**Kick-off: wheeled air-monitoring patrol robot**

Gas utilities and refineries want methane patrols round the clock without sending people out. We will build a wheeled robot that drives a taught route, halts, aims a laser methane detector, films all round and lets passers-by talk to the control room. It stays outside classified zones. Volume is 40 a year. The buyers' own technicians will service it.

**Size and motion**
- Through a 900 mm gate; at most 1.6 m long, 1.9 m high and 160 kg.
- 5 km/h on tarmac, gravel and packed snow; 15° ramps up to 10 m long, more slowly; turns inside a 4 m radius.
- 25.6 V system, 500 W traction rating. Ten hours' patrol, recharged within 12 hours.

**Sensing**
- Detector: bought, 0.75 kg, 50 m reach. Aimed at any bearing, from 20° below level to straight up.
- All-round video from at least 1.3 m.

**Surroundings and abuse**
- Outdoors, −30 to +40 °C, IP65.
- A 200 N push at 1.5 m must not tip it. Someone may perch on its side between the wheels (500 N). One wheel may strike a kerb at 1,500 N.
- One stop button at hand height halts all motion and holds the robot on the ramp. A technician can push a dead robot.

**Existing dock**
- 48 V, 600 W. Two contacts, 20 mm across and 76 mm apart side to side, stand 120 mm high when retracted and rise to 200 mm. Parking error is ±10 mm sideways and ±50 mm lengthwise. Keep 140 mm clear when standing.

**Money and means**
- $20,000 works cost without the detector, and $25,000 for all tooling. We are a sheet-metal and welding shop with a small machine room. We have no moulding press, and two fitters do the assembly.

The designer's answer:

## What a patrol asks of the machine

I size at the 160 kg limit, or 1,570 N.

- **Ramp:** 1,570 × sin 15° = 406 N, plus 31 N rolling drag, is 437 N.
- **Snow:** at 10% drag, 157 N × 1.39 m/s = 218 W. Through a 65% drive that is 335 W. Electronics add about 100 W, so ten hours take 4.35 kWh.
- **Push:** 200 N × 1.5 m = 300 N·m of tipping moment.

Two 12.8 V, 200 Ah lithium packs in series hold 5.12 kWh. Two 100 Ah packs would hold 2.56 kWh and stop after about six hours of snow.

## Choosing how it rolls, and where the tall things stand

| Question | Option | Result at the limits |
|---|---|---|
| Turning | Skid steering | 0.7 × 1,570 × 0.46 m = 505 N·m to slew, about 160 N·m a side; a 500 W drive peaks at 60. Out |
| | **Steered front, driven rear axle** | About 21 N·m at the steering crank |
| Detector | On top of the mast | Needs about 490 mm above a 1,566 mm camera housing: over 1.9 m. Out |
| | **On the hood, cameras on the mast** | 1,710 mm overall |
| Frame | Welded steel | About 25 kg more than aluminium at equal gauge, which breaks 160 kg; thinner sheet warps more in welding. Out |
| | **Welded aluminium sheet** | Suits our own shop |
| Shells | Injection moulded | Moulds over a metre long exceed the tooling budget. Out |
| | Hand-laid laminate | Cheap mould, too many hours per shell. Out |
| | **Formed ASA sheet** | One mould a shell, trimmed by router |

Wheelbase is 920 mm and track 650 mm. The batteries lie low between the axles.

## A spine of two plates

Two 4 mm keels stand 116 mm apart inside. Bulkheads and damper plates slot into them, which locates the front suspension before welding. The keels carry the tray, suspension, mast plate and detector bridge.

A person on the sill loads an 18 × 12 mm rail that spans 392 mm. With the load at a screw hole, the moment is 500 × 229 × 163 / 392 = 47.6 N·m. The section there is 13 × 12² / 6 = 312 mm³, which gives 153 MPa against a yield of 193. If one front outrigger takes everything, its root sees 500 × 279 / (4 × 65² / 6) = 50 MPa. Beside a weld about 90 is allowed.

## Drive, brake and suspension

A bought transaxle with motor, differential and spring brake gives 27 N·m rated and 60 N·m peak per wheel. The ramp takes 437 × 0.21 / 2 = 46 N·m, so it is a short overload. Snow takes 16.5 N·m. The 6 N·m brake holds 6 × 40 / 0.21 = 1,140 N against 406 N.

The transaxle rides on a welded steel swing arm. The front has double arms of steel tube. Four identical dampers give about ±27 mm of wheel travel in front and ±25 mm behind.

Each front hub runs on two 6005 bearings, with the tyre's middle between them. A head-on 1,500 N blow with the wheel's own load puts about 87 N·m on the 25 mm root of the stub axle, or 57 MPa. A full sideways blow at the tread sets its size: 1,500 N × 210 mm is 315 N·m, and 315 N·m / 1,534 mm³ gives 205 MPa. A 20 mm axle would see about 400, over the 345 that S355 has at this thickness. The knuckle is 40 mm wide. Beside the axle it takes 169 N·m / 2,250 mm³ = 75 MPa; at 30 mm wide it would see 225, which is its yield.

## Steering that gives way

At standstill each tyre carries 392 N, is 145 mm wide and stands 71 mm outside its steering axis. The free wheel rolls round that axis as it turns, so I take a coefficient of 0.3: 0.3 × 392 × √(145²/8 + 71²) is 10.3 N·m per wheel. The worm gearmotor gives 25 N·m.

Its clutch slips at 40 N·m, which is 564 N on one tyre. That keeps the crank's keyway at 4,000 N / (2.5 × 14 mm) = 114 MPa. A harder blow turns the crank from its driven ±19° to a welded stop at 20.5°. The angle sensor reads the output shaft, so a slip loses no position.

## Aiming the laser

| Axis | Needed | Rated |
|---|---|---|
| Tilt | Detector 0.75 kg × 209 mm × g = 1.5 N·m; housing and drive about 1.1 | 4.5 N·m |
| Pan, on a 15° ramp | 3 kg × 0.1 m × g × sin 15° = 0.8 N·m | 4.5 N·m |

Both axes use one type of worm gearbox with a slip clutch, so a hand can push the head away. Both tilt bearings sit in one bore through a milled carrier. The printed housing is screwed to it and carries the detector.

The mast is a 120 × 3 mm tube. The 1.5 m push bends it to about 6 MPa. The fixing screws bear on its wall at 56 MPa.

## Materials and processes for 40 a year

| Pieces | Material | Process and what it asks |
|---|---|---|
| Keels, tray, shelves, tail pan, cowl face | 5052-H32 | Laser, some folded; mostly flat outlines |
| Posts, floor bars, clamps | 6061-T6 | Sawn, drilled |
| Mast foot, front hubs, pan housing | 6061-T6 | Turned |
| Suspension arms, swing arm, crank | S235 | Laser or sawn; all but the crank welded |
| Tub, upper shell, hood | ASA | Formed; draft and generous radii |
| Nose, tail, mast and detector housings | PA12 | Nylon powder printed, so no tool |
| Flat seals | Foam, EPDM | Cut from sheet |

Wheels, dampers, drives, cameras, computers, packs and charger are bought.

## Keeping the jet out of a formed body

The formed floor varies from 3.5 to 4.75 mm. Screws therefore clamp 8 mm metal sleeves, and 6 mm foam rings fill what remains. The upper shell laps the tub by 12 mm over a sponge cord. Its 7 mm holes on M5 screws let the plastic shrink more than the frame.

Wiring leaves the hull through four sealed sockets, so axle, steering motor and nose unplug from outside. Cables that run from rear to front are tied in lanes 11 mm apart between the keels. The battery, charger-outlet and motor-feed leads are sleeved. Mast cables run inside the tube; the detector's pass through the hollow pan shaft and a slip ring.

Two node boards distribute fused power and CAN. The stop button opens the coils of the traction contactor and the relay that feeds the motors of detector head and mast camera. All drives then lose power and the brake closes.

## Building and opening it

Weld the frame, then fit steering motor and charger. Next come the tub, front suspension, crank guard and rear dampers. Electronics go on shelves; the two rear ones are built on the bench and slide in. Rear axle, nose, batteries, tail, upper shell, mast, hood and detector head follow.

The master switch and the main fuse box are reached from under the tail with the body shut. For the batteries, the detector head comes off before the hood. I accept that extra step to keep the head's seal simple.

## Against the brief

- **Gate:** met; 795 mm straight, about 885 mm at full lock.
- **Length and height:** met; 1,410 and 1,710 mm.
- **Mass:** met on estimate. The budget is 125 kg, but the pieces add up to about 144 kg. Weigh the first one.
- **Speed:** met; 450°/s at the wheel is 5.9 km/h.
- **Ramp:** torque met in short overload, 46 of 60 N·m; the transaxle's maker must confirm it for 10 m. The climb needs friction of about 0.5, so snow must be cleared from ramps: can the buyer do that?
- **Turning:** met; about 3.3 m at the outer tyre.
- **25.6 V and 500 W:** met; two 12.8 V packs in series, transaxle rated 500 W.
- **Ten hours:** met by calculation, 4.35 of 5.12 kWh; capacity at −30 °C to be tested. Below 85% the packs need insulation.
- **Recharge:** 20 A × 29.2 V is 584 W out, or about 615 W in, which misses the dock's 600 W. Set to 19 A, the charger needs 10.5 hours with the electronics switched off, within the 12. But only the key does that, by hand. Left on, they take about 4 A. With the other 15 A, the 170 Ah of a ten-hour patrol take 11.3 hours, but empty packs take 13, which misses. A relay must shed them at the dock; warm-up in frost is still to be added.
- **Detector reach:** 50 m by its rating.
- **Detector aim:** missed in two sectors. The mast shades about 30° astern. Hood and cowl mask downward aim within about 40° either side of ahead. The robot must halt at an angle. Do the buyer's routes leave room for that?
- **Video:** height met at 1,460 mm. All-round isn't shown: no lens is chosen yet, and six cameras need more than 60° each.
- **Taught route and talking:** both to be tested. Speaker and microphone sit under the tail, only about 480 mm up; if speech doesn't carry, they must move higher.
- **IP65 and −30 to +40 °C:** to be tested. The hull has no fan of its own; heat leaves through the frame.
- **Push:** met; 125 × 9.81 × 0.325 = 399 N·m resists 300.
- **Perching:** rail and outriggers hold by calculation. The hood's plastic edge takes the load first and is to be tested. The corner of the rail's rear weld is the spot to watch; the rail holds without that weld's stiffness.
- **Kerb blow:** head-on, the stub axle holds. The arms are to be tested, and so is the steering stop, which the crank meets on an edge. Sideways at the tread, front axle and knuckle hold by calculation. Each hub bearing then takes 315 N·m / 38 mm = 8.3 kN, over its static rating of 6.55, and may be dented. The front hub must be lengthened to set them 55 mm apart, for 5.7 kN; until then, spin the wheel after such a blow and change bearings that run rough. The rear half shafts are 20 mm in their hubs and see about 400 MPa; they are ordered in heat-treated 42CrMo4, which yields above 650.
- **Stop and hold:** met on dry tarmac with the nose uphill; button at 880 mm. Only the rear wheels are braked, so facing downhill they need friction of about 0.7, nearly all that dry tarmac gives. Wet tarmac and gravel are to be tested, and snow won't hold. There is only one button, behind the mast. Every ramp is therefore taught so that the robot backs down it: nose uphill, holding 406 N asks less friction of the rear wheels than the 437 N of the climb. Keeping to the path backwards, by mast cameras and tail sonars, is to be tested. A ramp that isn't cleared of snow stays off the route.
- **Pushing it dead:** rolling is met by a locked freewheel lever. The worm locks the steering, though; if hands can't turn the wheels against its 40 N·m clutch, it needs a release. Lifted, the lever leaves no brake, so chock the wheels first. Once the chocks are out on a ramp, 406 N pulls at the technician, so a winch line from uphill, round the lower front arms, must hold the robot before they come out. Chocks and a hand winch rated for 2,000 N must go with each robot; they aren't on the parts list yet.
- **Dock:** contact met, clearance not yet shown. Standing, it is 145 mm on unloaded tyres; they may flatten by 5 mm at most, and their pressure has to be set for that. With the front springs fully down the nose is about 124 mm up on unloaded tyres. Flattened tyres take up to 5 mm of that and a fully raised rear another 6, so it would touch the retracted contacts. The robot must dock slowly, and the lower edges of nose and bumper must be raised by 8 mm. The plates are 50 × 160 mm, 184.5 mm up; contacts and parking error need 40 × 120.
- **Cost and tooling:** not costed. Formed shells, printed housings, flat laser parts and a bought transaxle serve them. Quotes must still be summed against both limits.
- **Open risk:** missed at the tie rods. Through the 62 mm keel opening round each of them a finger can reach the steering crank from the wheel's side. Before release a rubber boot must close each opening. It has to follow a rod that slides about 43 mm and swings with the wheel; its shape and its clearance to the rod have to be worked out, and the model doesn't have it. From below, the axle bay would let a hand in too, but it must pass air to shed heat. A slotted guard under the crank, holes in both bulkheads and a pierced screen above the rear one close that way; their openings are 8 mm wide, too small for a finger. The guard clears the moving bolts and rods by more than 50 mm and comes off by four screws.

design.py (build123d, millimetres) builds the pieces and their assembly, and ends with product, the parts list, where each made piece names the folder of its shop programs. Its other words: bodies: what moves as one, the first standing still; joins: how the copies of a body hold; joints: a tree, each at 0 in the pose drawn; stops: copies that meet at the end of a range; loops: pins that close a linkage; couples: gears, screws, belts and cables; rolls: how it runs on the floor; springs: their two ends; order: each copy with the way it comes from, and how far; show: about six seconds of the product at work; along: threaded on before the wire is fixed; yearly: how many are made in a year; spec: the ratings, loads, sizes and flows of such a product; drives: what moves each axis; tools: tool points with their payload; unit: two parts of one bought reducer or screw; harnesses: wires and cables with their ends, holds and runs, cut to length. Part 1 of 6:

FILE: design.py
import functools
import math
from collections import defaultdict, namedtuple
from contextlib import contextmanager

from build123d import *


# x is the robot's right, y forward; the origin lies on the floor under the rear axle.
WHEELBASE, TRACK, AXLE_Z = 920, 650, 210
MAST_Y, MAST_R, DECK_Z, FLOOR_Z = 85, 60, 602, 205
SIDES = {"right": 1, "left": -1}
UP, DOWN, AHEAD, AFT, RIGHT, LEFT = (0, 0, 1), (0, 0, -1), (0, 1, 0), (0, -1, 0), (1, 0, 0), (-1, 0, 0)
ON_BASE = (Align.CENTER, Align.CENTER, Align.MIN)
PITCH = {3: 0.5, 4: 0.7, 5: 0.8, 6: 1, 8: 1.25, 10: 1.5, 12: 1.75, 16: 2}
CLEAR = {3: 3.4, 4: 4.5, 5: 5.5, 6: 6.6, 8: 9, 10: 11}
PRESS = 0.02  # bearing seats, N7
CLINCH_D, PANEL_PLAY = 5.4, 0.5
# The sealed sockets through which all wiring leaves the body, and by kind: mounting thread, flange across flats, bore.
PORTS = {"Motor socket": "M23 6", "Axle socket": "M12 12", "Steering socket": "M12 5", "Nose socket": "M12 17"}
PORT_SIZES, PORT_BACK, PORT_MOUTH = {"M12": (16, 20, 12), "M23": (25, 30, 19)}, 12, 14  # IEC 61076-2-101 and M23 power
PORT_THREAD = {name: PORT_SIZES[plug[:3]][0] for name, plug in PORTS.items()}
GASKET_T, GASKET_GAP = 2, 1.6  # flat rubber, free and squeezed
SUNK_HEAD, SUNK_DEPTH = 2.24, 0.3  # ISO 10642 head, in diameters, and how far it lies under the face
GROOVE = 2.4  # deep and 4 wide, for O-rings of 3 mm cord

# The upper shell's skirt laps over the tub's rim at the belt line; the hood sits on the sill.
BELT_Z, SILL_Z, WALL, SEAL, LAP = 462, 484, 3.5, 7, 12
TAIL_Y, TUB_Y, HOOD_Y, PROW_Y = -88, 44, 177, 1140
RIM_Z, SEAL_T, BOND = SILL_Z + SEAL, 10, 0.15
TUB_Z = BELT_Z + LAP

# A form: half sections from the middle out to the rim; how far each inner section is rounded along, each crease across, and the least of that in mm.
UPPER_FORM = (
    [[(0, TAIL_Y, DECK_Z), (126, TAIL_Y, DECK_Z), (157, TAIL_Y, 484), (161, TAIL_Y, BELT_Z)],
     [(0, -70, DECK_Z), (129, -70, DECK_Z), (163, -72, 484), (168, -74, BELT_Z)],
     [(0, 10, DECK_Z), (156, 10, DECK_Z), (308, 34, 480), (315, 28, BELT_Z)],
     [(0, 110, DECK_Z), (180, 110, DECK_Z), (335, 150, 484), (339, 148, BELT_Z)],
     [(0, 198, DECK_Z), (191, 198, DECK_Z), (348, 342, 488), (352, 335, BELT_Z)],
     [(0, 330, SILL_Z), (190, 335, SILL_Z), (356, 380, SILL_Z), (358, 380, BELT_Z)],
     [(0, 560, SILL_Z), (200, 560, SILL_Z), (386, 560, SILL_Z), (388, 560, BELT_Z)],
     [(0, 690, SILL_Z), (200, 690, SILL_Z), (389, 689, SILL_Z), (391, 690, BELT_Z)],
     [(0, 755, SILL_Z), (200, 755, SILL_Z), (368, 755, SILL_Z), (370, 756, BELT_Z)],
     [(0, 925, SILL_Z), (140, 925, SILL_Z), (296, 926, SILL_Z), (298, 927, BELT_Z)],
     [(0, 1080, SILL_Z), (90, 1080, SILL_Z), (240, 1081, SILL_Z), (242, 1082, BELT_Z)],
     [(0, PROW_Y, SILL_Z), (50, PROW_Y, SILL_Z), (184, PROW_Y, SILL_Z), (187, PROW_Y, BELT_Z)]],
    [(0.5, 0.08), (0.15, 0.3), (0.5, 0.1), (0.08, 0.15), (0.25, 0.14), (0.5, 0.3), (0.18, 0.15), (0.2, 0.4), (0.5, 0.5), (0.3, 0.6)],
    [(0.5, 0.5), (0.07, 0.1), (0.025, 0.4)], 12)
HOOD_FORM = (
    [[(0, HOOD_Y, 607), (192, HOOD_Y, 606), (314, HOOD_Y, 504), (319, HOOD_Y, RIM_Z)],
     [(0, 370, 614), (222, 370, 608), (341, 380, 504), (346, 380, RIM_Z)],
     [(0, 560, 622), (266, 570, 610), (373, 560, 506), (377, 560, RIM_Z)],
     [(0, 705, 640), (255, 695, 628), (372, 702, 530), (380, 706, RIM_Z)],
     [(0, 935, 730), (198, 935, 718), (274, 922, 615), (284, 923, RIM_Z)],
     [(0, 1075, 782), (178, 1066, 772), (220, 1074, 625), (229, 1077, RIM_Z)],
     [(0, PROW_Y, 778), (132, PROW_Y, 756), (164, PROW_Y, 625), (172, PROW_Y, RIM_Z)]],
    [(0.5, 0.5), (0.3, 0.5), (0.35, 0.25), (0.5, 0.5), (0.3, 0.6)],
    [(0.85, 0.85), (0.07, 0.1), (0.1, 0.35)], 9)
TUB_FORM = (
    [[(0, TUB_Y, 446), (255, TUB_Y, 446), (299, TUB_Y, 449), (302, TUB_Y, TUB_Z)],
     [(0, 60, 445), (262, 60, 445), (307, 57, 449), (310, 56, TUB_Z)],
     [(0, 146, 441), (284, 150, 442), (329, 151, 448), (331, 150, TUB_Z)],
     [(0, 266, 255), (318, 290, 255), (342, 325, 436), (344, 335, TUB_Z)],
     [(0, 296, FLOOR_Z), (322, 326, FLOOR_Z), (348, 380, 434), (350.5, 380, TUB_Z)],
     [(0, 560, FLOOR_Z), (352, 560, FLOOR_Z), (378, 560, 426), (380.5, 560, TUB_Z)],
     [(0, 725, FLOOR_Z), (356, 655, FLOOR_Z), (381, 668, 424), (384, 689, TUB_Z)],
     [(0, 745, 420), (332, 680, 430), (361, 748, 461), (363.5, 754, TUB_Z)],
     [(0, 880, 446), (202, 860, 447), (289, 924, 462), (291.5, 925, TUB_Z)],
     [(0, 1060, 447), (170, 1060, 447), (232, 1077, 451), (235, 1079, TUB_Z)],
     [(0, PROW_Y, 447), (125, PROW_Y, 447), (174, PROW_Y, 449), (177, PROW_Y, TUB_Z)]],
    [(0.6, 0.12), *UPPER_FORM[1][2:]],
    [(0.5, 0.5), (0.12, 0.2), (0.15, 0.5)], 11.5)


# ---------------------------------------------------------------- sketches and features
def sin(degrees):
    return math.sin(math.radians(degrees))


def cos(degrees):
    return math.cos(math.radians(degrees))


def tan(degrees):
    return math.tan(math.radians(degrees))


def both(points):
    """Points and their mirror images across x = 0."""
    return [(s * p[0], *p[1:]) for p in points for s in (1, -1)]


def symmetric(half):
    """A closed outline from its right half."""
    return [*half, *((-p[0], *p[1:]) for p in half[::-1] if p[0])]


def circle_of(radius, count, start=0.0):
    return [(radius * cos(start + 360 * k / count), radius * sin(start + 360 * k / count)) for k in range(count)]


def facing(at, z, x=None):
    """The place at a point whose z axis looks along z."""
    return Plane(origin=at, z_dir=z, x_dir=x or (RIGHT if abs(Vector(z).X) < 1e-9 else None)).location


def outline(corners):
    """A face through corners (x, y), or (x, y, radius) where they are rounded."""
    if sum(a[0] * b[1] - a[1] * b[0] for a, b in zip(corners, [*corners[1:], corners[0]])) < 0:
        corners = corners[::-1]
    with BuildSketch() as sketch:
        Polygon(*[c[:2] for c in corners], align=None)
        for corner in corners:
            if len(corner) > 2:
                fillet(sketch.vertices().sort_by_distance(corner[:2])[0], corner[2])
    return sketch.sketch


def lozenge(a, ra, b, rb):
    """Two circles and the tangents between them."""
    a, b = Vector(a), Vector(b)
    spread = math.degrees(math.acos((ra - rb) / (b - a).length))
    left, right = ((b - a).normalized().rotate(Axis.Z, s * spread) for s in (1, -1))
    with BuildSketch() as sketch:
        with BuildLine():
            Line(a + right * ra, b + right * rb)
            ThreePointArc(b + right * rb, b + (b - a).normalized() * rb, b + left * rb)
            Line(b + left * rb, a + left * ra)
            ThreePointArc(a + left * ra, a - (b - a).normalized() * ra, a + right * ra)
        make_face()
    return sketch.sketch


def turned(profile):
    """The solid of a profile (radius, z) about the z axis."""
    with BuildPart() as part:
        revolve(Plane.XZ * outline(profile), Axis.Z)
    return part.part


def ring(outer, inner, z0, z1):
    return turned([(inner / 2, z0), (outer / 2, z0), (outer / 2, z1), (inner / 2, z1)])


def washer_flat(outer, inner):
    with BuildSketch() as sketch:
        Circle(outer / 2)
        Circle(inner / 2, mode=Mode.SUBTRACT)
    return sketch.sketch


def rod(at, along, d, length):
    return Solid.make_cylinder(d / 2, length, Plane(origin=at, z_dir=along))


def block(xs, ys, zs):
    return Solid.make_box(*(max(v) - min(v) for v in (xs, ys, zs)), Plane((min(xs), min(ys), min(zs))))


# A hole of the drilling jig. kind: "drill", "ream", "sunk" (for an ISO 10642 screw of size d), "tap" (through) or "blind" (tapped to depth).
Bore = namedtuple("Bore", "at along d depth kind")


def bores(holes):
    """What the drill, reamer and tap take out."""
    out = []
    for hole in holes:
        if hole.kind == "blind":
            core, deep = tap_drill(hole.d) / 2, hole.depth + 3 * PITCH[hole.d]
            out.append(facing(hole.at, hole.along) * turned([(0, 0), (hole.d / 2, 0), (hole.d / 2, hole.depth), (core, hole.depth), (core, deep), (0, deep + core / tan(59))]))
        elif hole.kind == "sunk":
            clear, head = CLEAR[hole.d] / 2, SUNK_HEAD * hole.d / 2 + SUNK_DEPTH
            out.append(facing(hole.at, hole.along) * turned([(0, 0), (head, 0), (clear, head - clear), (clear, hole.depth), (0, hole.depth)]))
        else:
            out.append(rod(hole.at, hole.along, hole.d, hole.depth))
    return out


def tap_drill(d):
    return {8: 6.8, 12: 10.2}.get(d, round(d - PITCH[d], 1))


def taps(points, d, thickness):
    """Tapped holes through a plate that lies on z = 0."""
    return [Bore((x, y, thickness), DOWN, d, thickness, "tap") for x, y in points]


def clinch_holes(points, thickness):
    """For M4 self-clinching nuts."""
    return [Bore((x, y, thickness), DOWN, CLINCH_D, thickness, "drill") for x, y in points]


def thread(male, d, start, end, pitch=None):
    return {"male": male, "d": d, "pitch": pitch or PITCH[d], "from": list(start), "to": list(end)}


def threads(holes):
    return [thread(False, h.d, h.at, Vector(h.at) + Vector(h.along) * h.depth) for h in holes if h.kind in ("tap", "blind")]


def plate(flat, thickness, holes=()):
    with BuildPart() as part:
        extrude(flat, thickness, dir=UP)
        if holes:
            add(bores(holes), mode=Mode.SUBTRACT)
    return part.part


def allowance(thickness, radius, angle=90):
    return math.radians(angle) * (radius + k_factor(thickness, radius) * thickness)


def k_factor(thickness, radius):
    return 0.38 if radius <= thickness else 0.43


def unfolded(outside, height, thickness, radius):
    """How far out on the flat a point lies that stands so high on a square flange with its outer face at outside."""
    return outside + height - 2 * (thickness + radius) + allowance(thickness, radius)


def folded(flat, thickness, radius, bends, holes=()):
    """A flat folded up along x. bends: (y where the bend starts, 1 or -1 for the side that rises, angle)."""
    def strip(a, b):
        return (flat & Pos(0, (a + b) / 2) * Face.make_rect(4000, abs(b - a))).faces()

    ends = {1: 2000, -1: -2000} | {side: y for y, side, _ in bends}
    with BuildPart() as part:
        extrude(strip(*ends.values()), thickness, dir=UP)
        for y, side, angle in bends:
            axis, zone = Axis((0, y, thickness + radius), (side, 0, 0)), side * allowance(thickness, radius, angle)
            for box in (face.bounding_box() for face in strip(y + zone * 0.4, y + zone * 0.6)):
                revolve(Face.make_rect(box.size.X, thickness, Plane((box.center().X, y, thickness / 2), RIGHT, AHEAD)), axis, angle)
            for face in strip(y + zone, side * 2000):
                add((Pos(0, -zone) * Solid.extrude(face, (0, 0, thickness))).rotate(axis, angle))
        if holes:
            add(bores(holes), mode=Mode.SUBTRACT)
    return part.part


# ---------------------------------------------------------------- lofted skins
def thirds(a, b):
    return [(a * 2 + b) / 3, (a + b * 2) / 3]


def blend(corners, soft, least=0.0):
    """A line through corners, each rounded over its shares (before, after) of the sides, and over least mm: the ends and thirds of its spans, as (point, direction)."""
    out, used = [(corners[0], corners[1] - corners[0])], 0
    for a, b, c, (before, after) in zip(corners, corners[1:], corners[2:], soft):
        before, after = max(before, least / (a - b).length if least else 0), max(after, least / (c - b).length if least else 0)
        start, end = b + (a - b) * before, b + (c - b) * after
        if used + before < 0.999:
            out += [(p, b - a) for p in (*thirds(out[-1][0], start), start)]
        out += [(start * (1 - t) ** 2 + b * 2 * t * (1 - t) + end * t ** 2, (b - start) * (1 - t) + (end - b) * t) for t in (1 / 3, 2 / 3, 1)]
        used = after
    return out + [(p, corners[-1] - corners[-2]) for p in (*thirds(out[-1][0], corners[-1]), corners[-1])]


def run_to(line, first, last):
    """A line of spans with its two straight ends drawn to other points."""
    return [first, *thirds(first, line[3]), *line[3:-3], *thirds(line[-4], last), last]


def cut_at(line, y0, y1):
    """A line whose ends lie at y0 and y1."""
    return run_to(line, *(q + (p - q) * ((y - q.Y) / (p.Y - q.Y)) for p, q, y in ((line[0], line[3], y0), (line[-1], line[-4], y1))))


def sections(form, inset=0.0, skirt=0.0, past=0.0):
    """A form's sections from rim to rim, inset under its skin. They end level with the rim or run on by skirt, and past its two ends by past."""
    rows, along, across, least = form
    rows = [[Vector(-x, y, z) for x, y, z in row[:0:-1]] + [Vector(p) for p in row] for row in rows]
    soft = [s[::-1] for s in across[:0:-1]] + list(across)
    up = math.copysign(1, rows[1][len(across)].Z - rows[1][0].Z)
    rim, lines = rows[0][0].Z - up * skirt, []
    for column in zip(*(blend(row, soft, least) for row in rows)):
        points, ways = (blend(part, along) for part in zip(*column))
        lines.append([(p - u.cross(v).normalized() * inset * up, u) for (p, v), (u, _) in zip(points, ways)])
    cuts = [run_to([p for p, _ in row], *(p + u * ((rim - p.Z) / u.Z) for p, u in (row[0], row[-1]))) for row in zip(*lines)]
    return list(zip(*(cut_at(line, rows[0][0].Y - past, rows[-1][0].Y + past) for line in zip(*cuts))))


def poles(a, b, c, d):
    """The control points of the curve through four points."""
    return [a, (b * 18 + d * 2 - a * 5 - c * 9) / 6, (c * 18 + a * 2 - d * 5 - b * 9) / 6, d]


def lofted(loops):
    """The solid through closed sections."""
    nets = [[poles(*(loop + loop[:1])[k:k + 4]) for k in range(0, len(loop), 3)] for loop in loops]
    faces = [Face.make_bezier_surface([poles(*line) for line in zip(*spans)]) for k in range(0, len(nets) - 1, 3) for spans in zip(*nets[k:k + 4])]
    ends = [Face(Wire([Edge.make_bezier(*span) for span in net])) for net in (nets[0], nets[-1])]
    return Solid(Shell(faces + ends)).fix()


def skin(form, inset=0.0, skirt=0.0, past=0.0):
    """A form as a solid."""
    return lofted([[*row, *thirds(row[-1], row[0])] for row in sections(form, inset, skirt, past)])


def shell(form, wall):
    """A form as an open shell of even wall."""
    return lofted([[*a, *thirds(a[-1], b[-1]), *b[::-1], *thirds(b[0], a[0])] for a, b in zip(sections(form), sections(form, wall))])


# ---------------------------------------------------------------- running gear: sizes
TYRE_W, RIM_R, BEAD_R, TREAD_BLOCKS, WHEEL_PCD, WHEEL_FACE = 145, 116, 101.5, 44, 74, 21
PIVOT_X, PIVOT_Z, ARM_GAP, ARM_L, DROOP = 85, 180, 120, 170, 6
EYE, EYE_L, EYE_Y, ARM_D, TIP_W, TIP_END, ARM_MEETS = 25, 34, 80, 18, 20, 140, 120
PIN_D, BUSH_D, BUSH_L, BUSH_LIP, END_PLAY = 12, 14, 10, 1, 0.2
SHIMS, PIN_NIP = 2, 0.2  # each pack is chosen from 0.5 to 3.5 as the arm is fitted: inside the fork to leave END_PLAY, outside so that it stands PIN_NIP proud of the pin
ARM_SPAN = EYE_Y + EYE_L / 2 + BUSH_LIP + END_PLAY + SHIMS
ARM_SWEEP = math.degrees(math.atan2(EYE_Y - TIP_W / 2, ARM_MEETS - EYE / 2))
ARM_TUBE_L = (ARM_MEETS - EYE / 2) / cos(ARM_SWEEP)
KING_X, BALL_Z = PIVOT_X + ARM_L * cos(DROOP), PIVOT_Z - ARM_L * sin(DROOP)
BALL_R, BALL_W, POST, ROD_END_NECK, JAM_NUT = 11.1, 22, 30, 24, 6
POST_L, POST_Z, POST_W = ARM_GAP - BALL_W, BALL_Z + BALL_W / 2, 40  # wide enough to stand a sideways blow beside the axle's bore
STEER_BACK, ACKERMANN, CRANK_X, STEER_ARM_Z, STEER_ARM_T, CRANK_Z, CRANK_T, STEER = 66, 17, 22, 218, 8, 266, 15, 19
STOP_ANGLE, CRANK_EAR, STOP_T, STOP_X, STOP_Z, STEER_SHELF_Y = STEER + 1.5, 13, 8, 72, (271, 310), (-45, 85)
STOP_GAP = CRANK_X * cos(STOP_ANGLE) + STEER_BACK * sin(STOP_ANGLE) + CRANK_EAR
TIE_INNER = Vector(CRANK_X, WHEELBASE - STEER_BACK, CRANK_Z - BALL_W / 2)
TIE_OUTER = Vector(KING_X - ACKERMANN, WHEELBASE - STEER_BACK, STEER_ARM_Z + STEER_ARM_T + BALL_W / 2)
TIE_ROD_D, TIE_ROD_L = 20, (TIE_OUTER - TIE_INNER).length - 2 * (ROD_END_NECK + JAM_NUT)
DAMPER_L, DAMPER_LEAN, STROKE, SPRING_Z, ARM_LUG, DAMPER_EYE = 220, 26, 16, (62, 192), (98, 30), 22
SWING_Y, SWING_Z, SWING_X, SWING_T, SWING_H, CROSS_Y, CROSS_W, REAR_DAMPER_X, LUG_RISE = 300, 172, 205, 20, 30, 110, 40, 90, 25
FRONT_DAMPER_FOOT = Vector(PIVOT_X, WHEELBASE, PIVOT_Z) + Vector(ARM_LUG[0], 0, ARM_LUG[1]).rotate(Axis.Y, DROOP)
FRONT_DAMPER_TOP = FRONT_DAMPER_FOOT + Vector(-sin(DAMPER_LEAN), 0, cos(DAMPER_LEAN)) * DAMPER_L
REAR_DAMPER_FOOT = Vector(REAR_DAMPER_X, CROSS_Y, SWING_Z + SWING_H / 2 + LUG_RISE)
REAR_DAMPER_TOP = REAR_DAMPER_FOOT + Vector(0, sin(DAMPER_LEAN), cos(DAMPER_LEAN)) * DAMPER_L

# ---------------------------------------------------------------- frame: two keel plates with cross plates, TIG welded and hard anodised
KEEL_X, KEEL_T, SHEET_T, BULKHEAD_T, SLOT_PLAY = 58, 4, 3, 6, 0.2
KEEL_OUT = KEEL_X + KEEL_T
BAR_Y, BAR_W, BAR_H, BAR_L = (360, 470, 630), 30, 15, 570
TRAY_Z = FLOOR_Z + WALL + BAR_H
TRAY_TOP, TRAY_Y, TRAY_L, TRAY_X, TRAY_R, TRAY_WALL = TRAY_Z + SHEET_T, 494, 367, 240, 4, 90
BATTERY, BATTERY_ROOM, BATTERY_PAD = (179, 350, 240), 5.5, (50, 40, 8)  # room at each side, which foam pads take up
BATTERY_X = KEEL_OUT + BATTERY_ROOM + BATTERY[0] / 2
SHELF_Z, MAST_PLATE_T, END_Y, END_T, END_Z = 451, 10, 1178, 8, (195, 335)
SHELF_TOP, MAST_Z = SHELF_Z + SHEET_T, DECK_Z - WALL
PAN_Y, BRIDGE_Z, BRIDGE_L, STEER_SHELF_Z, WALL_Y = 483, 560, 124, 290, 703
TAIL_PAN_AT, TAIL_RISE = (0, 42, 458), 21
TAIL_PAN = Location(TAIL_PAN_AT, (-TAIL_RISE, 0, 0))
STAYS, LANE, GROMMET_AT, GROMMET_D = [(200, 440), (340, 418), (480, 418), (620, 418)], 11, (122, 238), 22
ANTENNAS = both([(148, 135), (129, 18)])
MAST_BOLTS, PAN_BOLTS, GEAR_BOLTS, STEER_BOLTS = circle_of(40, 6), circle_of(45, 4, 45), circle_of(19, 4, 45), both([(26, 26), (26, -26)])
BUMPER_BOLTS, AXLE_BOLTS = both([(70, 215), (70, 322)]), (-32, 32)
BAR_BOLT_X, TIE_DOWN_X, GLOW_X = (60, 180), 256, 274
BRACKET_BOLTS, TUB_BOLTS = both([(x, BAR_Y[0]) for x in BAR_BOLT_X] + [(BAR_BOLT_X[1], BAR_Y[1])]), both([(BAR_BOLT_X[1], BAR_Y[2])])
# The formed floor comes out 3.5 to 4.75 thick. Sleeves and pillars are longer than that, and foam rings take up the rest and seal the holes
SLEEVE_D, SLEEVE_L, FLOOR_RING_T = {"Bracket sleeve": 20, "Tub sleeve": 12}, 8, 6
FLOOR_GAP = SLEEVE_L - WALL
CONTACT_X, CONTACT_Y, CONTACT_PITCH, CONTACT_T, BLOCK_T = 38, sum(BAR_Y[1:]) / 2, 90, 4, 12
PILLARS = both([(CONTACT_X, CONTACT_Y + s * CONTACT_PITCH / 2) for s in (-1, 1)])
# The upper shell is screwed to a rail under each sill, along this line; the hood hides the screws.
SILL_LINE, SILL_SCREW_Y, CATCH_Y = [(315, 380), (347, 560), (350, 680), (204, 1063)], (440, 540, 740, 850, 970), 640
RAIL_W, RAIL_T, OUTRIGGER_Y, SILL_STAY_Y, SILL_STAY_T = 18, 12, {"rear": 311, "front": WALL_Y}, 908, 6
RAIL_Z, KEEL_WEB_Z = SILL_Z - WALL - RAIL_T, (340, 405)
# The two rear shelves are trays: each slides under a shoulder screw, and two screws inside the hatch hold it.
BEARER_T, SHELF_STUD, SHELF_SCREWS, SHELF_SLIDE = 5, (150, 172), [(71, 296), (200, 296)], 9
HOOD_POSTS = {"rear": (160, 270, 607.6), "front": (113, 1085, 769.6)}
HOOD_PAD, HOOD_SLEEVE, HOOD_CAMBER = 3, 8.5, {"rear": -1, "front": 4}
# Bought boxes on the shelves: place, length, width, height. Each has a mounting flange at both ends of its length, the console at both ends of its width.
BOXES = {"Traction controller": ((205, 160), 120, 80, 42), "Contactor": ((112, 140), 46, 46, 58),
         "Router": ((-235, 165), 90, 60, 28), "Steering controller": ((30, 975), 80, 60, 28), "Charger": ((0, 482), 142, 84, 55),
         "Computer": ((0, 835), 110, 104, 52), "Console": ((0, 1085), 24, 100, 70)}
COMPUTER_X, NODE, NODE_AT, STANDOFF = (-125, 0, 125), (100, 150), {"rear": (-132, 170), "front": (-62, 985)}, 10
NODE_HOLES = [(x * (NODE[0] / 2 - 5), y * (NODE[1] / 2 - 5)) for x in (1, -1) for y in (1, 0, -1)]
FACE_Y, FACE_FOOT, FACE_BOLTS, COWL_STAY_BOLTS = 1110, 30, both([(85, 1088)]), [(147, 925), (147, 1040)]
SHELF_PORTS, FRONT_SHELF_X = {"Steering socket": (10, 1048), "Nose socket": (90, 1008)}, 183
SPEAKER_AT, SPEAKER_HOLES, TAIL_SCREWS, TAIL_VENTS = (-172, -42), both([(26, 26), (26, -26)]), both([(95, -126)]), both([(25, -50)])
MICROPHONE_AT = (0, -85)  # the intercom listens through the tail pan, out of the rain
# The master switch's knob and the fuses' lid come out through the tail pan, under the tail, where a hand reaches them with the body shut
MASTER_AT, MASTER_D, FUSE_AT, FUSE_BODY, FUSE_LID, FUSE_SCREWS = (84, -97), 22, (148, -42), (96, 64), (64, 46, 14), both([(40, 24), (40, -24)])


def box_holes(name, shift=0):
    (x, y), length, width, _ = BOXES[name]
    if name == "Console":
        return [(x + s * (width / 2 + 6), y) for s in (1, -1)]
    return [(x + shift + s * (width / 2 - 10), y + (-s if shift > 0 else s) * (length / 2 + 6)) for s in (1, -1)]


def keel_flat():
    tail = [(TAIL_PAN * Pos(0, y, SHEET_T)).position for y in (-90, -3)]
    top, post = MAST_Z - MAST_PLATE_T, BRIDGE_L / 2
    with BuildSketch() as sketch:
        add(outline([(305, TRAY_TOP), (725, TRAY_TOP, 30), (790, 170, 30), (1150, 170, 20), (END_Y, END_Z[0]), (END_Y, END_Z[1]), (1090, END_Z[1], 15), (1070, SHELF_Z),
                     (PAN_Y + post + 15, SHELF_Z, 15), (PAN_Y + post, BRIDGE_Z), (PAN_Y - post, BRIDGE_Z), (PAN_Y - post - 15, SHELF_Z, 15), (240, SHELF_Z, 30), (160, top), (-15, top),
                     *((p.Y, p.Z) for p in tail), (66, SHELF_Z), (150, SHELF_Z, 20)]))
        with Locations([(WHEELBASE + s * (ARM_SPAN + BULKHEAD_T / 2), 200) for s in (1, -1)]):
            Rectangle(BULKHEAD_T + SLOT_PLAY, 80, mode=Mode.SUBTRACT)
        with Locations([(WHEELBASE + s * (DAMPER_EYE + KEEL_T) / 2, FRONT_DAMPER_TOP.Z) for s in (1, -1)]):
            Rectangle(KEEL_T + SLOT_PLAY, 40 + SLOT_PLAY, mode=Mode.SUBTRACT)
        for at, width, height in (((862, 250), 62, 62), ((410, 325), 130, 120), ((580, 325), 150, 120), ((85, 520), 110, 80), ((1105, 255), 90, 90), ((760, 340), 60, 130)):
            with Locations(at):
                RectangleRounded(width, height, 18, mode=Mode.SUBTRACT)
        with Locations((REAR_DAMPER_TOP.Y, REAR_DAMPER_TOP.Z)):
            Circle((BOSS_D + SLOT_PLAY) / 2, mode=Mode.SUBTRACT)
        with Locations((WHEELBASE + STEER_SHELF_Y[0] - STOP_T / 2, sum(STOP_Z) / 2)):
            Rectangle(STOP_T + SLOT_PLAY, STOP_Z[1] - STOP_Z[0], mode=Mode.SUBTRACT)
    return sketch.sketch


def make_keel():
    return plate(keel_flat(), KEEL_T)


TRAY_BENDS = [(s * (TRAY_L / 2 - SHEET_T - TRAY_R), s, 90) for s in (1, -1)]


def tray_flat():
    edge = TRAY_BENDS[0][0] - 3
    high, low = (unfolded(TRAY_L / 2, h, SHEET_T, TRAY_R) for h in (TRAY_WALL, 55))
    quarter = [(TRAY_X, edge - 12, 10), (TRAY_X - 55, edge - 12, 5), (TRAY_X - 55, low, 8), (KEEL_OUT + 40, high, 20), (KEEL_OUT + SLOT_PLAY, high), (KEEL_OUT + SLOT_PLAY, edge)]
    with BuildSketch() as sketch:
        add(outline(symmetric([*((p[0], -p[1], *p[2:]) for p in quarter[::-1]), *quarter])))
        with Locations((0, PILLARS[-1][1] - TRAY_Y)):
            RectangleRounded(104, 38, 10, mode=Mode.SUBTRACT)
        with Locations(both([(BATTERY_X, 56), (BATTERY_X, -79)])):
            RectangleRounded(110, 60, 15, mode=Mode.SUBTRACT)
    return sketch.sketch


def make_tray():
    return folded(tray_flat(), SHEET_T, TRAY_R, TRAY_BENDS, TRAY_HOLES)


FLOOR_BAR_HOLES = taps(both([(x, 0) for x in BAR_BOLT_X]), 8, BAR_H) + taps(both([(TIE_DOWN_X, 0)]), 6, BAR_H) + taps(both([(GLOW_X, 0)]), 5, BAR_H)


def make_floor_bar():
    with BuildPart() as part:
        Box(BAR_L, BAR_W, BAR_H, align=ON_BASE)
        add(bores(FLOOR_BAR_HOLES), mode=Mode.SUBTRACT)
    return part.part


BULKHEAD_HOLES = [Bore((x, z, BULKHEAD_T), DOWN, PIN_D + 0.2, BULKHEAD_T, "drill") for x, z in both([(PIVOT_X, PIVOT_Z), (PIVOT_X, PIVOT_Z + ARM_GAP)])]


def bulkhead_flat():
    with BuildSketch() as sketch:
        with Locations((0, PIVOT_Z + ARM_GAP / 2)):
            RectangleRounded(2 * PIVOT_X + 36, ARM_GAP + 36, 18)
        with Locations([(12 * i, 225 + 12 * j) for i in range(-3, 4) for j in range(-3, 4)]):  # air holes, too small for a finger
            Circle(4, mode=Mode.SUBTRACT)
        with Locations((0, STEER_SHELF_Z + 20)):
            Rectangle(2 * KEEL_OUT, 40, mode=Mode.SUBTRACT)
        with Locations(both([(KEEL_X + KEEL_T / 2, 290)])):
            Rectangle(KEEL_T + SLOT_PLAY, 100, mode=Mode.SUBTRACT)
    return sketch.sketch


def make_bulkhead():
    return plate(bulkhead_flat(), BULKHEAD_T, BULKHEAD_HOLES)


DAMPER_PLATE_HOLES = [Bore((x, 0, KEEL_T), DOWN, PIN_D + 0.2, KEEL_T, "drill") for x in (FRONT_DAMPER_TOP.X, -FRONT_DAMPER_TOP.X)]


def damper_plate_flat():
    with BuildSketch() as sketch:
        SlotCenterToCenter(2 * FRONT_DAMPER_TOP.X, 40)
    return sketch.sketch


def make_damper_plate():
    return plate(damper_plate_flat(), KEEL_T, DAMPER_PLATE_HOLES)


def steering_shelf_flat():
    with BuildSketch() as sketch:
        add(outline(symmetric([(KEEL_X, y) for y in STEER_SHELF_Y])))
        with Locations((0, 40)):
            SlotCenterToCenter(80, 26, rotation=90, mode=Mode.SUBTRACT)
        with Locations(STEER_BOLTS):
            Circle(CLEAR[6] / 2, mode=Mode.SUBTRACT)
    return sketch.sketch


def make_steering_shelf():
    return plate(steering_shelf_flat(), KEEL_T)


def steering_stop_flat():
    """It passes through both keels and bridges the crank."""
    low, high = STOP_Z
    return outline(symmetric([(STOP_X, high, 3), (STOP_X, low, 3), (STOP_GAP, low), (STOP_GAP, CRANK_Z + CRANK_T + 4, 3)]))


def make_steering_stop():
    return plate(steering_stop_flat(), STOP_T)


# The guard under the crank is screwed to two bars between the keels, so that crank and steering motor can be reached
GUARD_Z, GUARD_BAR, GUARD_BAR_Y, GUARD_SCREW_X = 170, (12, 10), (ARM_SPAN - 7, 7 - ARM_SPAN), 40
GUARD_SCREWS = both([(GUARD_SCREW_X, y) for y in GUARD_BAR_Y])
GUARD_BAR_HOLES = taps(both([(GUARD_SCREW_X, 0)]), 5, GUARD_BAR[1])


def make_guard_bar():
    with BuildPart() as part:
        Box(2 * KEEL_X, *GUARD_BAR, align=ON_BASE)
        add(bores(GUARD_BAR_HOLES), mode=Mode.SUBTRACT)
    return part.part


def crank_guard_flat():
    with BuildSketch() as sketch:
        Rectangle(2 * KEEL_X - 1, 2 * ARM_SPAN - 1)
        with GridLocations(14, 78, 7, 2):
            SlotOverall(70, 8, rotation=90, mode=Mode.SUBTRACT)
        with Locations(GUARD_SCREWS):
            Circle(CLEAR[5] / 2, mode=Mode.SUBTRACT)
    return sketch.sketch


def make_crank_guard():
    return plate(crank_guard_flat(), SHEET_T)


def crank_screen_flat():
    """Closes the way to the crank over the rear bulkhead."""
    with BuildSketch() as sketch:
        Rectangle(2 * KEEL_X, SHELF_Z - STEER_SHELF_Z)
        with GridLocations(14, 14, 7, 10):
            Circle(4, mode=Mode.SUBTRACT)
    return sketch.sketch


def make_crank_screen():
    return plate(crank_screen_flat(), SHEET_T)


def splash_wall_flat():
    with BuildSketch() as sketch:
        Rectangle(2 * KEEL_X, SHELF_Z - TRAY_TOP, align=(Align.CENTER, Align.MIN))
    return sketch.sketch


def make_splash_wall():
    return plate(splash_wall_flat(), SHEET_T)


END_PLATE_HOLES = taps(BUMPER_BOLTS, 8, END_T)


def end_plate_flat():
    with BuildSketch() as sketch:
        with Locations((0, sum(END_Z) / 2)):
            RectangleRounded(166, END_Z[1] - END_Z[0], 10)
            RectangleRounded(80, 90, 15, mode=Mode.SUBTRACT)
        with Locations(both([(PIVOT_X, PIVOT_Z + ARM_GAP)])):  # the upper arms' pins pass here
            Circle(9, mode=Mode.SUBTRACT)
    return sketch.sketch


def make_end_plate():
    return plate(end_plate_flat(), END_T, END_PLATE_HOLES)


MAST_PLATE_HOLES = taps([(x, MAST_Y + y) for x, y in MAST_BOLTS], 8, MAST_PLATE_T) + taps(ANTENNAS, 12, MAST_PLATE_T)


def mast_plate_flat():
    with BuildSketch() as sketch:
        add(outline(symmetric([(112, -22, 15), (142, 6, 12), (168, 162, 15)])))
        with Locations((0, MAST_Y)):
            Circle(30, mode=Mode.SUBTRACT)
        with Locations(both([(103, 80)])):
            RectangleRounded(52, 82, 14, mode=Mode.SUBTRACT)
    return sketch.sketch


def make_mast_plate():
    return plate(mast_plate_flat(), MAST_PLATE_T, MAST_PLATE_HOLES)


BRIDGE_T, SLIP_SCREWS = 6, both([(12, -40)])
HEAD_BRIDGE_HOLES = taps(PAN_BOLTS, 6, BRIDGE_T) + taps(SLIP_SCREWS, 4, BRIDGE_T) + [Bore((x, y, BRIDGE_T), DOWN, CLEAR[3], BRIDGE_T, "drill") for x, y in GEAR_BOLTS]


def head_bridge_flat():
    with BuildSketch() as sketch:
        RectangleRounded(2 * KEEL_OUT + 12, BRIDGE_L, 5)
        Circle(13, mode=Mode.SUBTRACT)
    return sketch.sketch


def make_head_bridge():
    return plate(head_bridge_flat(), BRIDGE_T, HEAD_BRIDGE_HOLES)


def node_holes(where):
    return [(NODE_AT[where][0] + x, NODE_AT[where][1] + y) for x, y in NODE_HOLES]


POWER_SHELF_HOLES = clinch_holes([p for name in ("Traction controller", "Contactor") for p in box_holes(name)], SHEET_T)
RADIO_SHELF_HOLES = clinch_holes(box_holes("Router"), SHEET_T) + taps(node_holes("rear"), 3, SHEET_T)
FRONT_SHELF_HOLES = (clinch_holes([*(p for x in COMPUTER_X for p in box_holes("Computer", x)), *box_holes("Steering controller"), *box_holes("Console"), *FACE_BOLTS], SHEET_T)
                     + taps(node_holes("front"), 3, SHEET_T) + [Bore((x, y, SHEET_T), DOWN, 5, SHEET_T, "drill") for x, y in both(COWL_STAY_BOLTS)])
TRAY_HOLES = clinch_holes([(x, y - TRAY_Y) for x, y in box_holes("Charger")], SHEET_T)


def rear_shelf_flat(side):
    inner = side * (KEEL_OUT + 3)
    with BuildSketch() as sketch:
        add(outline([(inner, 72, 3), (side * 258, 72, 15), (side * 270, 150, 40), (side * 270, 305, 20), (inner, 305, 3)]))
        with Locations((side * HOOD_POSTS["rear"][0], HOOD_POSTS["rear"][1])):
            Circle(CLEAR[6] / 2, mode=Mode.SUBTRACT)
        with Locations([(side * x, y) for x, y in SHELF_SCREWS]):
            Circle(CLEAR[5] / 2, mode=Mode.SUBTRACT)
        if side > 0:
            with Locations(GROMMET_AT):
                Circle(GROMMET_D / 2, mode=Mode.SUBTRACT)
        with Locations((side * SHELF_STUD[0], SHELF_STUD[1] - SHELF_SLIDE)):  # keyhole
            Circle(6.5, mode=Mode.SUBTRACT)
            with Locations((0, SHELF_SLIDE / 2)):
                SlotCenterToCenter(SHELF_SLIDE, 8, rotation=90, mode=Mode.SUBTRACT)
    return sketch.sketch


def make_power_shelf():
    return plate(rear_shelf_flat(1), SHEET_T, POWER_SHELF_HOLES)


def make_radio_shelf():
    return plate(rear_shelf_flat(-1), SHEET_T, RADIO_SHELF_HOLES)


SHELF_BEARER_HOLES = taps([SHELF_STUD, *SHELF_SCREWS], 5, BEARER_T)


def shelf_bearer_flat():
    """Open over the rear damper's top screw."""
    front, back, (x, y) = OUTRIGGER_Y["rear"] - KEEL_T, 148, SHELF_STUD
    ear = [(x + 9, back + 15, 4), (x + 9, y + 8, 6), (x - 9, y + 8, 6), (x - 9, back + 15, 4)]
    return outline([(KEEL_OUT, front), (KEEL_OUT, back), (259, back, 20), (259, front), (188, front), (188, 286, 8), (243, 286, 10), (243, back + 15, 10), *ear, (80, back + 15, 10), (80, front)])


def make_shelf_bearer():
    return plate(shelf_bearer_flat(), BEARER_T, SHELF_BEARER_HOLES)


def on_sill(y):
    """The point of the sill line at y."""
    (x0, y0), (x1, y1) = next(pair for pair in zip(SILL_LINE, SILL_LINE[1:]) if y <= pair[1][1])
    return round(x0 + (x1 - x0) * (y - y0) / (y1 - y0)), y


SILL_SCREWS, CATCH_AT = [on_sill(y) for y in SILL_SCREW_Y], on_sill(CATCH_Y)
SILL_RAIL_HOLES = taps([*SILL_SCREWS, CATCH_AT], 5, RAIL_T)


def sill_rail_flat():
    line = [(*on_sill(OUTRIGGER_Y["rear"] - 10), 3), *((x, y, 100) for x, y in SILL_LINE[1:3]), (*on_sill(SILL_SCREW_Y[-1] + 14), 3)]
    return outline([*((x + RAIL_W / 2, y, r) for x, y, r in line), *((x - RAIL_W / 2, y, r) for x, y, r in line[::-1])])


def make_sill_rail():
    return plate(sill_rail_flat(), RAIL_T, SILL_RAIL_HOLES)


def outrigger_flat(where):
    """Sized for a person who perches on the sill. The rear one passes under its sliding shelf, the front one over the wheel arch."""
    tip = on_sill(OUTRIGGER_Y[where])[0] + RAIL_W / 2
    under, rise = {"rear": ([(KEEL_OUT, KEEL_WEB_Z[0]), (tip, 430, 10)], tip - 36),
                   "front": ([(KEEL_OUT, 386), (160, 386, 60), (230, 419, 150), (310, 433, 100), (tip, 433, 8)], FRONT_SHELF_X + 6)}[where]
    return outline([*under, (tip, RAIL_Z), (rise + 10, RAIL_Z, 3), (rise, SHELF_Z, 6), (KEEL_OUT, SHELF_Z)])


def make_rear_outrigger():
    return plate(outrigger_flat("rear"), KEEL_T)


def make_front_outrigger():
    return plate(outrigger_flat("front"), KEEL_T)


def keel_web_flat():
    """In line with the rear outriggers, as the splash wall is with the front ones."""
    return outline(symmetric([(KEEL_X, z) for z in KEEL_WEB_Z]))


def make_keel_web():
    return plate(keel_web_flat(), SHEET_T)


def sill_stay_flat():
    """One beam from rail to rail, welded along the front shelf. Each rail lies in a step and is welded to both its faces."""
    tip = on_sill(SILL_STAY_Y)[0]
    step_x = tip - RAIL_W / 2 - 2 * SLOT_PLAY
    return outline(symmetric([(FRONT_SHELF_X, SHELF_TOP), (225, SHELF_TOP + 3), (tip, RAIL_Z - 6, 2), (tip, RAIL_Z), (step_x, RAIL_Z), (step_x, RAIL_Z + RAIL_T - 1)]))


def make_sill_stay():
    return plate(sill_stay_flat(), SILL_STAY_T)


def front_shelf_flat():
    with BuildSketch() as sketch:
        add(outline(symmetric([(FRONT_SHELF_X, 696, 15), (FRONT_SHELF_X, 930, 40), (140, FACE_Y + 2, 10)])))
        with Locations(both([HOOD_POSTS["front"][:2]])):
            Circle(CLEAR[6] / 2, mode=Mode.SUBTRACT)
        for name, at in SHELF_PORTS.items():
            with Locations(at):
                Circle((PORT_THREAD[name] + PANEL_PLAY) / 2, mode=Mode.SUBTRACT)
    return sketch.sketch


def make_front_shelf():
    return plate(front_shelf_flat(), SHEET_T, FRONT_SHELF_HOLES)


TAIL_PAN_HOLES = clinch_holes([(SPEAKER_AT[0] + x, SPEAKER_AT[1] + y) for x, y in SPEAKER_HOLES], SHEET_T)


def tail_pan_flat():
    with BuildSketch() as sketch:
        add(outline(symmetric([(298, -1, 3), (285, -24, 30), (253, -45), (207, -77), (168, -106), (150, -122, 20), (143, -139, 3)])))
        with Locations([(SPEAKER_AT[0] + 8 * k, SPEAKER_AT[1]) for k in range(-2, 3)]):
            SlotOverall(32, 4, rotation=90, mode=Mode.SUBTRACT)
        with Locations(TAIL_SCREWS):
            Circle(2, mode=Mode.SUBTRACT)
        with Locations(TAIL_VENTS):
            Circle(4.1, mode=Mode.SUBTRACT)
        with Locations(MICROPHONE_AT):
            Circle((BARRELS["Microphone"][0] + PANEL_PLAY) / 2, mode=Mode.SUBTRACT)
        with Locations(MASTER_AT):
            Circle((MASTER_D + PANEL_PLAY) / 2, mode=Mode.SUBTRACT)
            Rectangle(MASTER_D / 2 + 2, 3.4, align=(Align.MIN, Align.CENTER), mode=Mode.SUBTRACT)  # for the nib that keeps the switch from turning
        with Locations(FUSE_AT):
            RectangleRounded(FUSE_LID[0] + 2, FUSE_LID[1] + 2, 7, mode=Mode.SUBTRACT)
            with Locations(FUSE_SCREWS):
                Circle(CLEAR[4] / 2, mode=Mode.SUBTRACT)
    return sketch.sketch


def fuse_gasket_flat():
    with BuildSketch() as sketch:
        RectangleRounded(*FUSE_BODY, 6)
        RectangleRounded(FUSE_LID[0] + 2, FUSE_LID[1] + 2, 7, mode=Mode.SUBTRACT)
        with Locations(FUSE_SCREWS):
            Circle(CLEAR[4] / 2, mode=Mode.SUBTRACT)
    return sketch.sketch


def make_fuse_gasket():
    return plate(fuse_gasket_flat(), GASKET_T)


def make_tail_pan():
    return plate(tail_pan_flat(), SHEET_T, TAIL_PAN_HOLES)


BOSS_WASHER = 2  # under each screw's shoulder, which would sink into the welded aluminium
BOSS_D, BOSS_L, BOSS_SCREW = 25, 2 * (REAR_DAMPER_X - BOSS_WASHER) - DAMPER_EYE, 25


def end_holes(length, d, depth):
    return [Bore((0, 0, 0), UP, d, depth, "blind"), Bore((0, 0, length), DOWN, d, depth, "blind")]


def round_bar(d, length, holes=()):
    with BuildPart() as part:
        Cylinder(d / 2, length, align=ON_BASE)
        for cutter in bores(holes):
            add(cutter, mode=Mode.SUBTRACT)
    return part.part


DAMPER_BOSS_HOLES = end_holes(BOSS_L, 10, 20)


def make_damper_boss():
    return round_bar(BOSS_D, BOSS_L, DAMPER_BOSS_HOLES)


def keel_stay_flat():
    """Cables are tied to it in lanes between the slots."""
    with BuildSketch() as sketch:
        Rectangle(2 * KEEL_X, 24)
        with GridLocations(LANE, 0, 10, 1):
            SlotOverall(10, 4, rotation=90, mode=Mode.SUBTRACT)
    return sketch.sketch


def make_keel_stay():
    return plate(keel_stay_flat(), SHEET_T)


HOOD_POST_D = 16
HOOD_POST_L = {where: z - (WALL + HOOD_SLEEVE) / 2 - SHELF_TOP for where, (_, _, z) in HOOD_POSTS.items()}
HOOD_POST_HOLES = {where: end_holes(length, 6, 16) for where, length in HOOD_POST_L.items()}


def make_rear_hood_post():
    return round_bar(HOOD_POST_D, HOOD_POST_L["rear"], HOOD_POST_HOLES["rear"])


def make_front_hood_post():
    return round_bar(HOOD_POST_D, HOOD_POST_L["front"], HOOD_POST_HOLES["front"])


def battery_pad_flat():
    with BuildSketch() as sketch:
        RectangleRounded(*BATTERY_PAD[:2], 4)
    return sketch.sketch


def make_battery_pad():
    return plate(battery_pad_flat(), BATTERY_PAD[2])


CLAMP, CLAMP_L = (25, 10), 2 * TIE_DOWN_X + 28
BATTERY_CLAMP_HOLES = [Bore((x, 0, CLAMP[1]), DOWN, CLEAR[6], CLAMP[1], "drill") for x in (TIE_DOWN_X, -TIE_DOWN_X)]


def make_battery_clamp():
    with BuildPart() as part:
        Box(CLAMP_L, *CLAMP, align=ON_BASE)
        add(bores(BATTERY_CLAMP_HOLES), mode=Mode.SUBTRACT)
    return part.part


# The charging current runs from each plate through two brass pillars, metal to metal. They alone hold the block: no screw of the frame comes near it.
# The screws draw the pillars through the block until they meet the plates, so neither block nor floor is in the clamp.
BLOCK_L, PILLAR_D, PILLAR_HEAD, BLOCK_Z = BAR_Y[2] - BAR_Y[1], SLEEVE_D["Tub sleeve"], (18, 10), FLOOR_Z - FLOOR_GAP - BLOCK_T
PILLAR_NECK, PILLAR_L = BLOCK_T + SLEEVE_L, BLOCK_T + SLEEVE_L + PILLAR_HEAD[1]
PILLAR_PROFILE = [(PILLAR_D / 2 - 0.5, 0), (PILLAR_D / 2 + 0.04, 0.5), (PILLAR_D / 2 + 0.04, PILLAR_NECK), (PILLAR_HEAD[0] / 2, PILLAR_NECK), (PILLAR_HEAD[0] / 2, PILLAR_L)]
PILLAR_HOLES = [Bore((0, 0, 0), UP, 4, 8, "blind"), Bore((0, 0, PILLAR_L), DOWN, 4, 9.5, "blind")]
CONTACT_BLOCK_HOLES = [Bore((x, y, BLOCK_T), DOWN, PILLAR_D, BLOCK_T, "ream") for x, y in PILLARS]
CHARGING_PLATE_HOLES = [Bore((0, s * CONTACT_PITCH / 2, 0), UP, 4, CONTACT_T, "sunk") for s in (1, -1)]


def contact_block_flat():
    with BuildSketch() as sketch:
        with Locations((0, CONTACT_Y)):
            RectangleRounded(150, BLOCK_L, 10)
            SlotOverall(BLOCK_L - 28, 12, rotation=90, mode=Mode.SUBTRACT)  # breaks the wet film between the plates
    return sketch.sketch


def make_contact_block():
    return plate(contact_block_flat(), BLOCK_T, CONTACT_BLOCK_HOLES)


def make_contact_pillar():
    with BuildPart() as part:
        add(turned([(0, 0), *PILLAR_PROFILE, (0, PILLAR_L)]))
        add(bores(PILLAR_HOLES), mode=Mode.SUBTRACT)
    return part.part

def make_pillar_guard():
    """Bonded to the floor round the two heads of one pole: a closed cap over the rear one, a dam round the front one, which takes the lead."""
    d, high = PILLAR_HEAD
    with BuildPart() as part:
        with BuildSketch():
            SlotCenterToCenter(CONTACT_PITCH, d + 12, rotation=90)
        extrude(amount=2)
        add(block((-4, 4), (-CONTACT_PITCH / 2, CONTACT_PITCH / 2), (0, high - 2)))  # rib
        add([rod((0, s * CONTACT_PITCH / 2, 0), UP, d + 6, height) for s, height in ((-1, high + 3), (1, high - 0.5))])
        add([rod((0, s * CONTACT_PITCH / 2, 0), UP, d + 1, high + 1) for s in (-1, 1)], mode=Mode.SUBTRACT)
    return part.part


def charging_plate_flat():
    with BuildSketch() as sketch:
        RectangleRounded(50, BLOCK_L, 8)
    return sketch.sketch


def make_charging_plate():
    """The dock's two contacts lie under the 140 mm of ground clearance while the robot drives over them, and rise to the plates once it has parked."""
    return plate(charging_plate_flat(), CONTACT_T, CHARGING_PLATE_HOLES)


def floor_ring_flat(d):
    return washer_flat(d + 12, d - 0.4)


def make_bracket_seal():
    return plate(floor_ring_flat(SLEEVE_D["Bracket sleeve"]), FLOOR_RING_T)


def make_pillar_seal():
    return plate(floor_ring_flat(PILLAR_D), FLOOR_RING_T)


# ---------------------------------------------------------------- front suspension and steering
ARM_EYE_HOLES = [Bore((0, 0, EYE_L / 2), DOWN, BUSH_D, EYE_L, "ream")]
TIP_HOLES = [Bore((TIP_END, 0, TIP_W / 2), LEFT, 12, 24, "blind")]
LOWER_TIP_HOLES = TIP_HOLES + [Bore((*ARM_LUG, TIP_W), DOWN, BUSH_D, TIP_W, "ream")]


def make_arm_eye():
    with BuildPart() as part:
        Box(EYE, EYE, EYE_L)
        add(bores(ARM_EYE_HOLES), mode=Mode.SUBTRACT)
    return part.part


def make_arm_tube():
    """Mitred to the eye at x = 0 and to the side of the tip at its other end."""
    with BuildPart() as part:
        with BuildSketch(Plane.YZ.offset(-ARM_D)):
            Circle(ARM_D / 2)
            Circle(ARM_D / 2 - 2, mode=Mode.SUBTRACT)
        extrude(amount=ARM_TUBE_L + 3 * ARM_D)
        split(bisect_by=Plane((0, 0, 0), z_dir=(cos(ARM_SWEEP), sin(ARM_SWEEP), 0)))
        split(bisect_by=Plane((ARM_TUBE_L, 0, 0), z_dir=(-sin(ARM_SWEEP), cos(ARM_SWEEP), 0)))
    return part.part


def lower_tip_flat():
    x, y = ARM_LUG
    return outline([(x - 13, -EYE / 2, 6), (TIP_END, -EYE / 2), (TIP_END, EYE / 2), (x + 13, EYE / 2, 6), (x + 13, y + 13, 12), (x - 13, y + 13, 12)])


def make_lower_tip():
    return plate(lower_tip_flat(), TIP_W, LOWER_TIP_HOLES)


def upper_tip_flat():
    return outline([(100, -EYE / 2, 3), (TIP_END, -EYE / 2), (TIP_END, EYE / 2), (100, EYE / 2, 3)])


def make_upper_tip():
    return plate(upper_tip_flat(), TIP_W, TIP_HOLES)


KNUCKLE_HOLES = end_holes(POST_L, 10, 15) + [Bore((POST / 2, 0, AXLE_Z - POST_Z), LEFT, 25, POST, "ream")]


def make_knuckle():
    with BuildPart() as part:
        Box(POST, POST_W, POST_L, align=ON_BASE)
        add(bores(KNUCKLE_HOLES), mode=Mode.SUBTRACT)
    return part.part


STEERING_ARM_HOLES = [Bore((-ACKERMANN, -STEER_BACK, STEER_ARM_T), DOWN, 10.2, STEER_ARM_T, "drill")]


def steering_arm_flat():
    return outline([(12, -POST_W / 2), (-14, -POST_W / 2), (-ACKERMANN - 17, -STEER_BACK - 13, 9), (-ACKERMANN + 10, -STEER_BACK - 13, 12)])


def make_steering_arm():
    return plate(steering_arm_flat(), STEER_ARM_T, STEERING_ARM_HOLES)


CRANK_BORE, CRANK_KEY, CRANK_KEY_L = 20, (6, 12.8), 14  # DIN 6885 keyway: width, depth from the axis
CRANK_HOLES = taps(both([(CRANK_X, -STEER_BACK)]), 10, CRANK_T) + [Bore((0, 0, CRANK_T), DOWN, CRANK_BORE, CRANK_T, "ream")]


def crank_flat():
    corner, back, flank = CRANK_X + CRANK_EAR * tan(45 + STOP_ANGLE / 2), -STEER_BACK - CRANK_EAR, 50
    return outline(symmetric([(corner, back, CRANK_EAR), (corner - flank * tan(STOP_ANGLE), back + flank, 30), (20, 21, 17)]))


def make_crank():
    with BuildPart() as part:
        add(plate(crank_flat(), CRANK_T, CRANK_HOLES))
        add(block((0, CRANK_KEY[1]), (-CRANK_KEY[0] / 2, CRANK_KEY[0] / 2), (0, CRANK_T)), mode=Mode.SUBTRACT)
    return part.part


# Hubs and axles lie along z, outward from the middle of the tyre.
HUB_IN, HUB_FLANGE, HUB_PILOT, HUB_BEARING = -29, 9, 25, (25, 47, 12)  # bearing 6005
STUB_ROOT, AXLE_END = KING_X + POST / 2 - TRACK / 2, 45
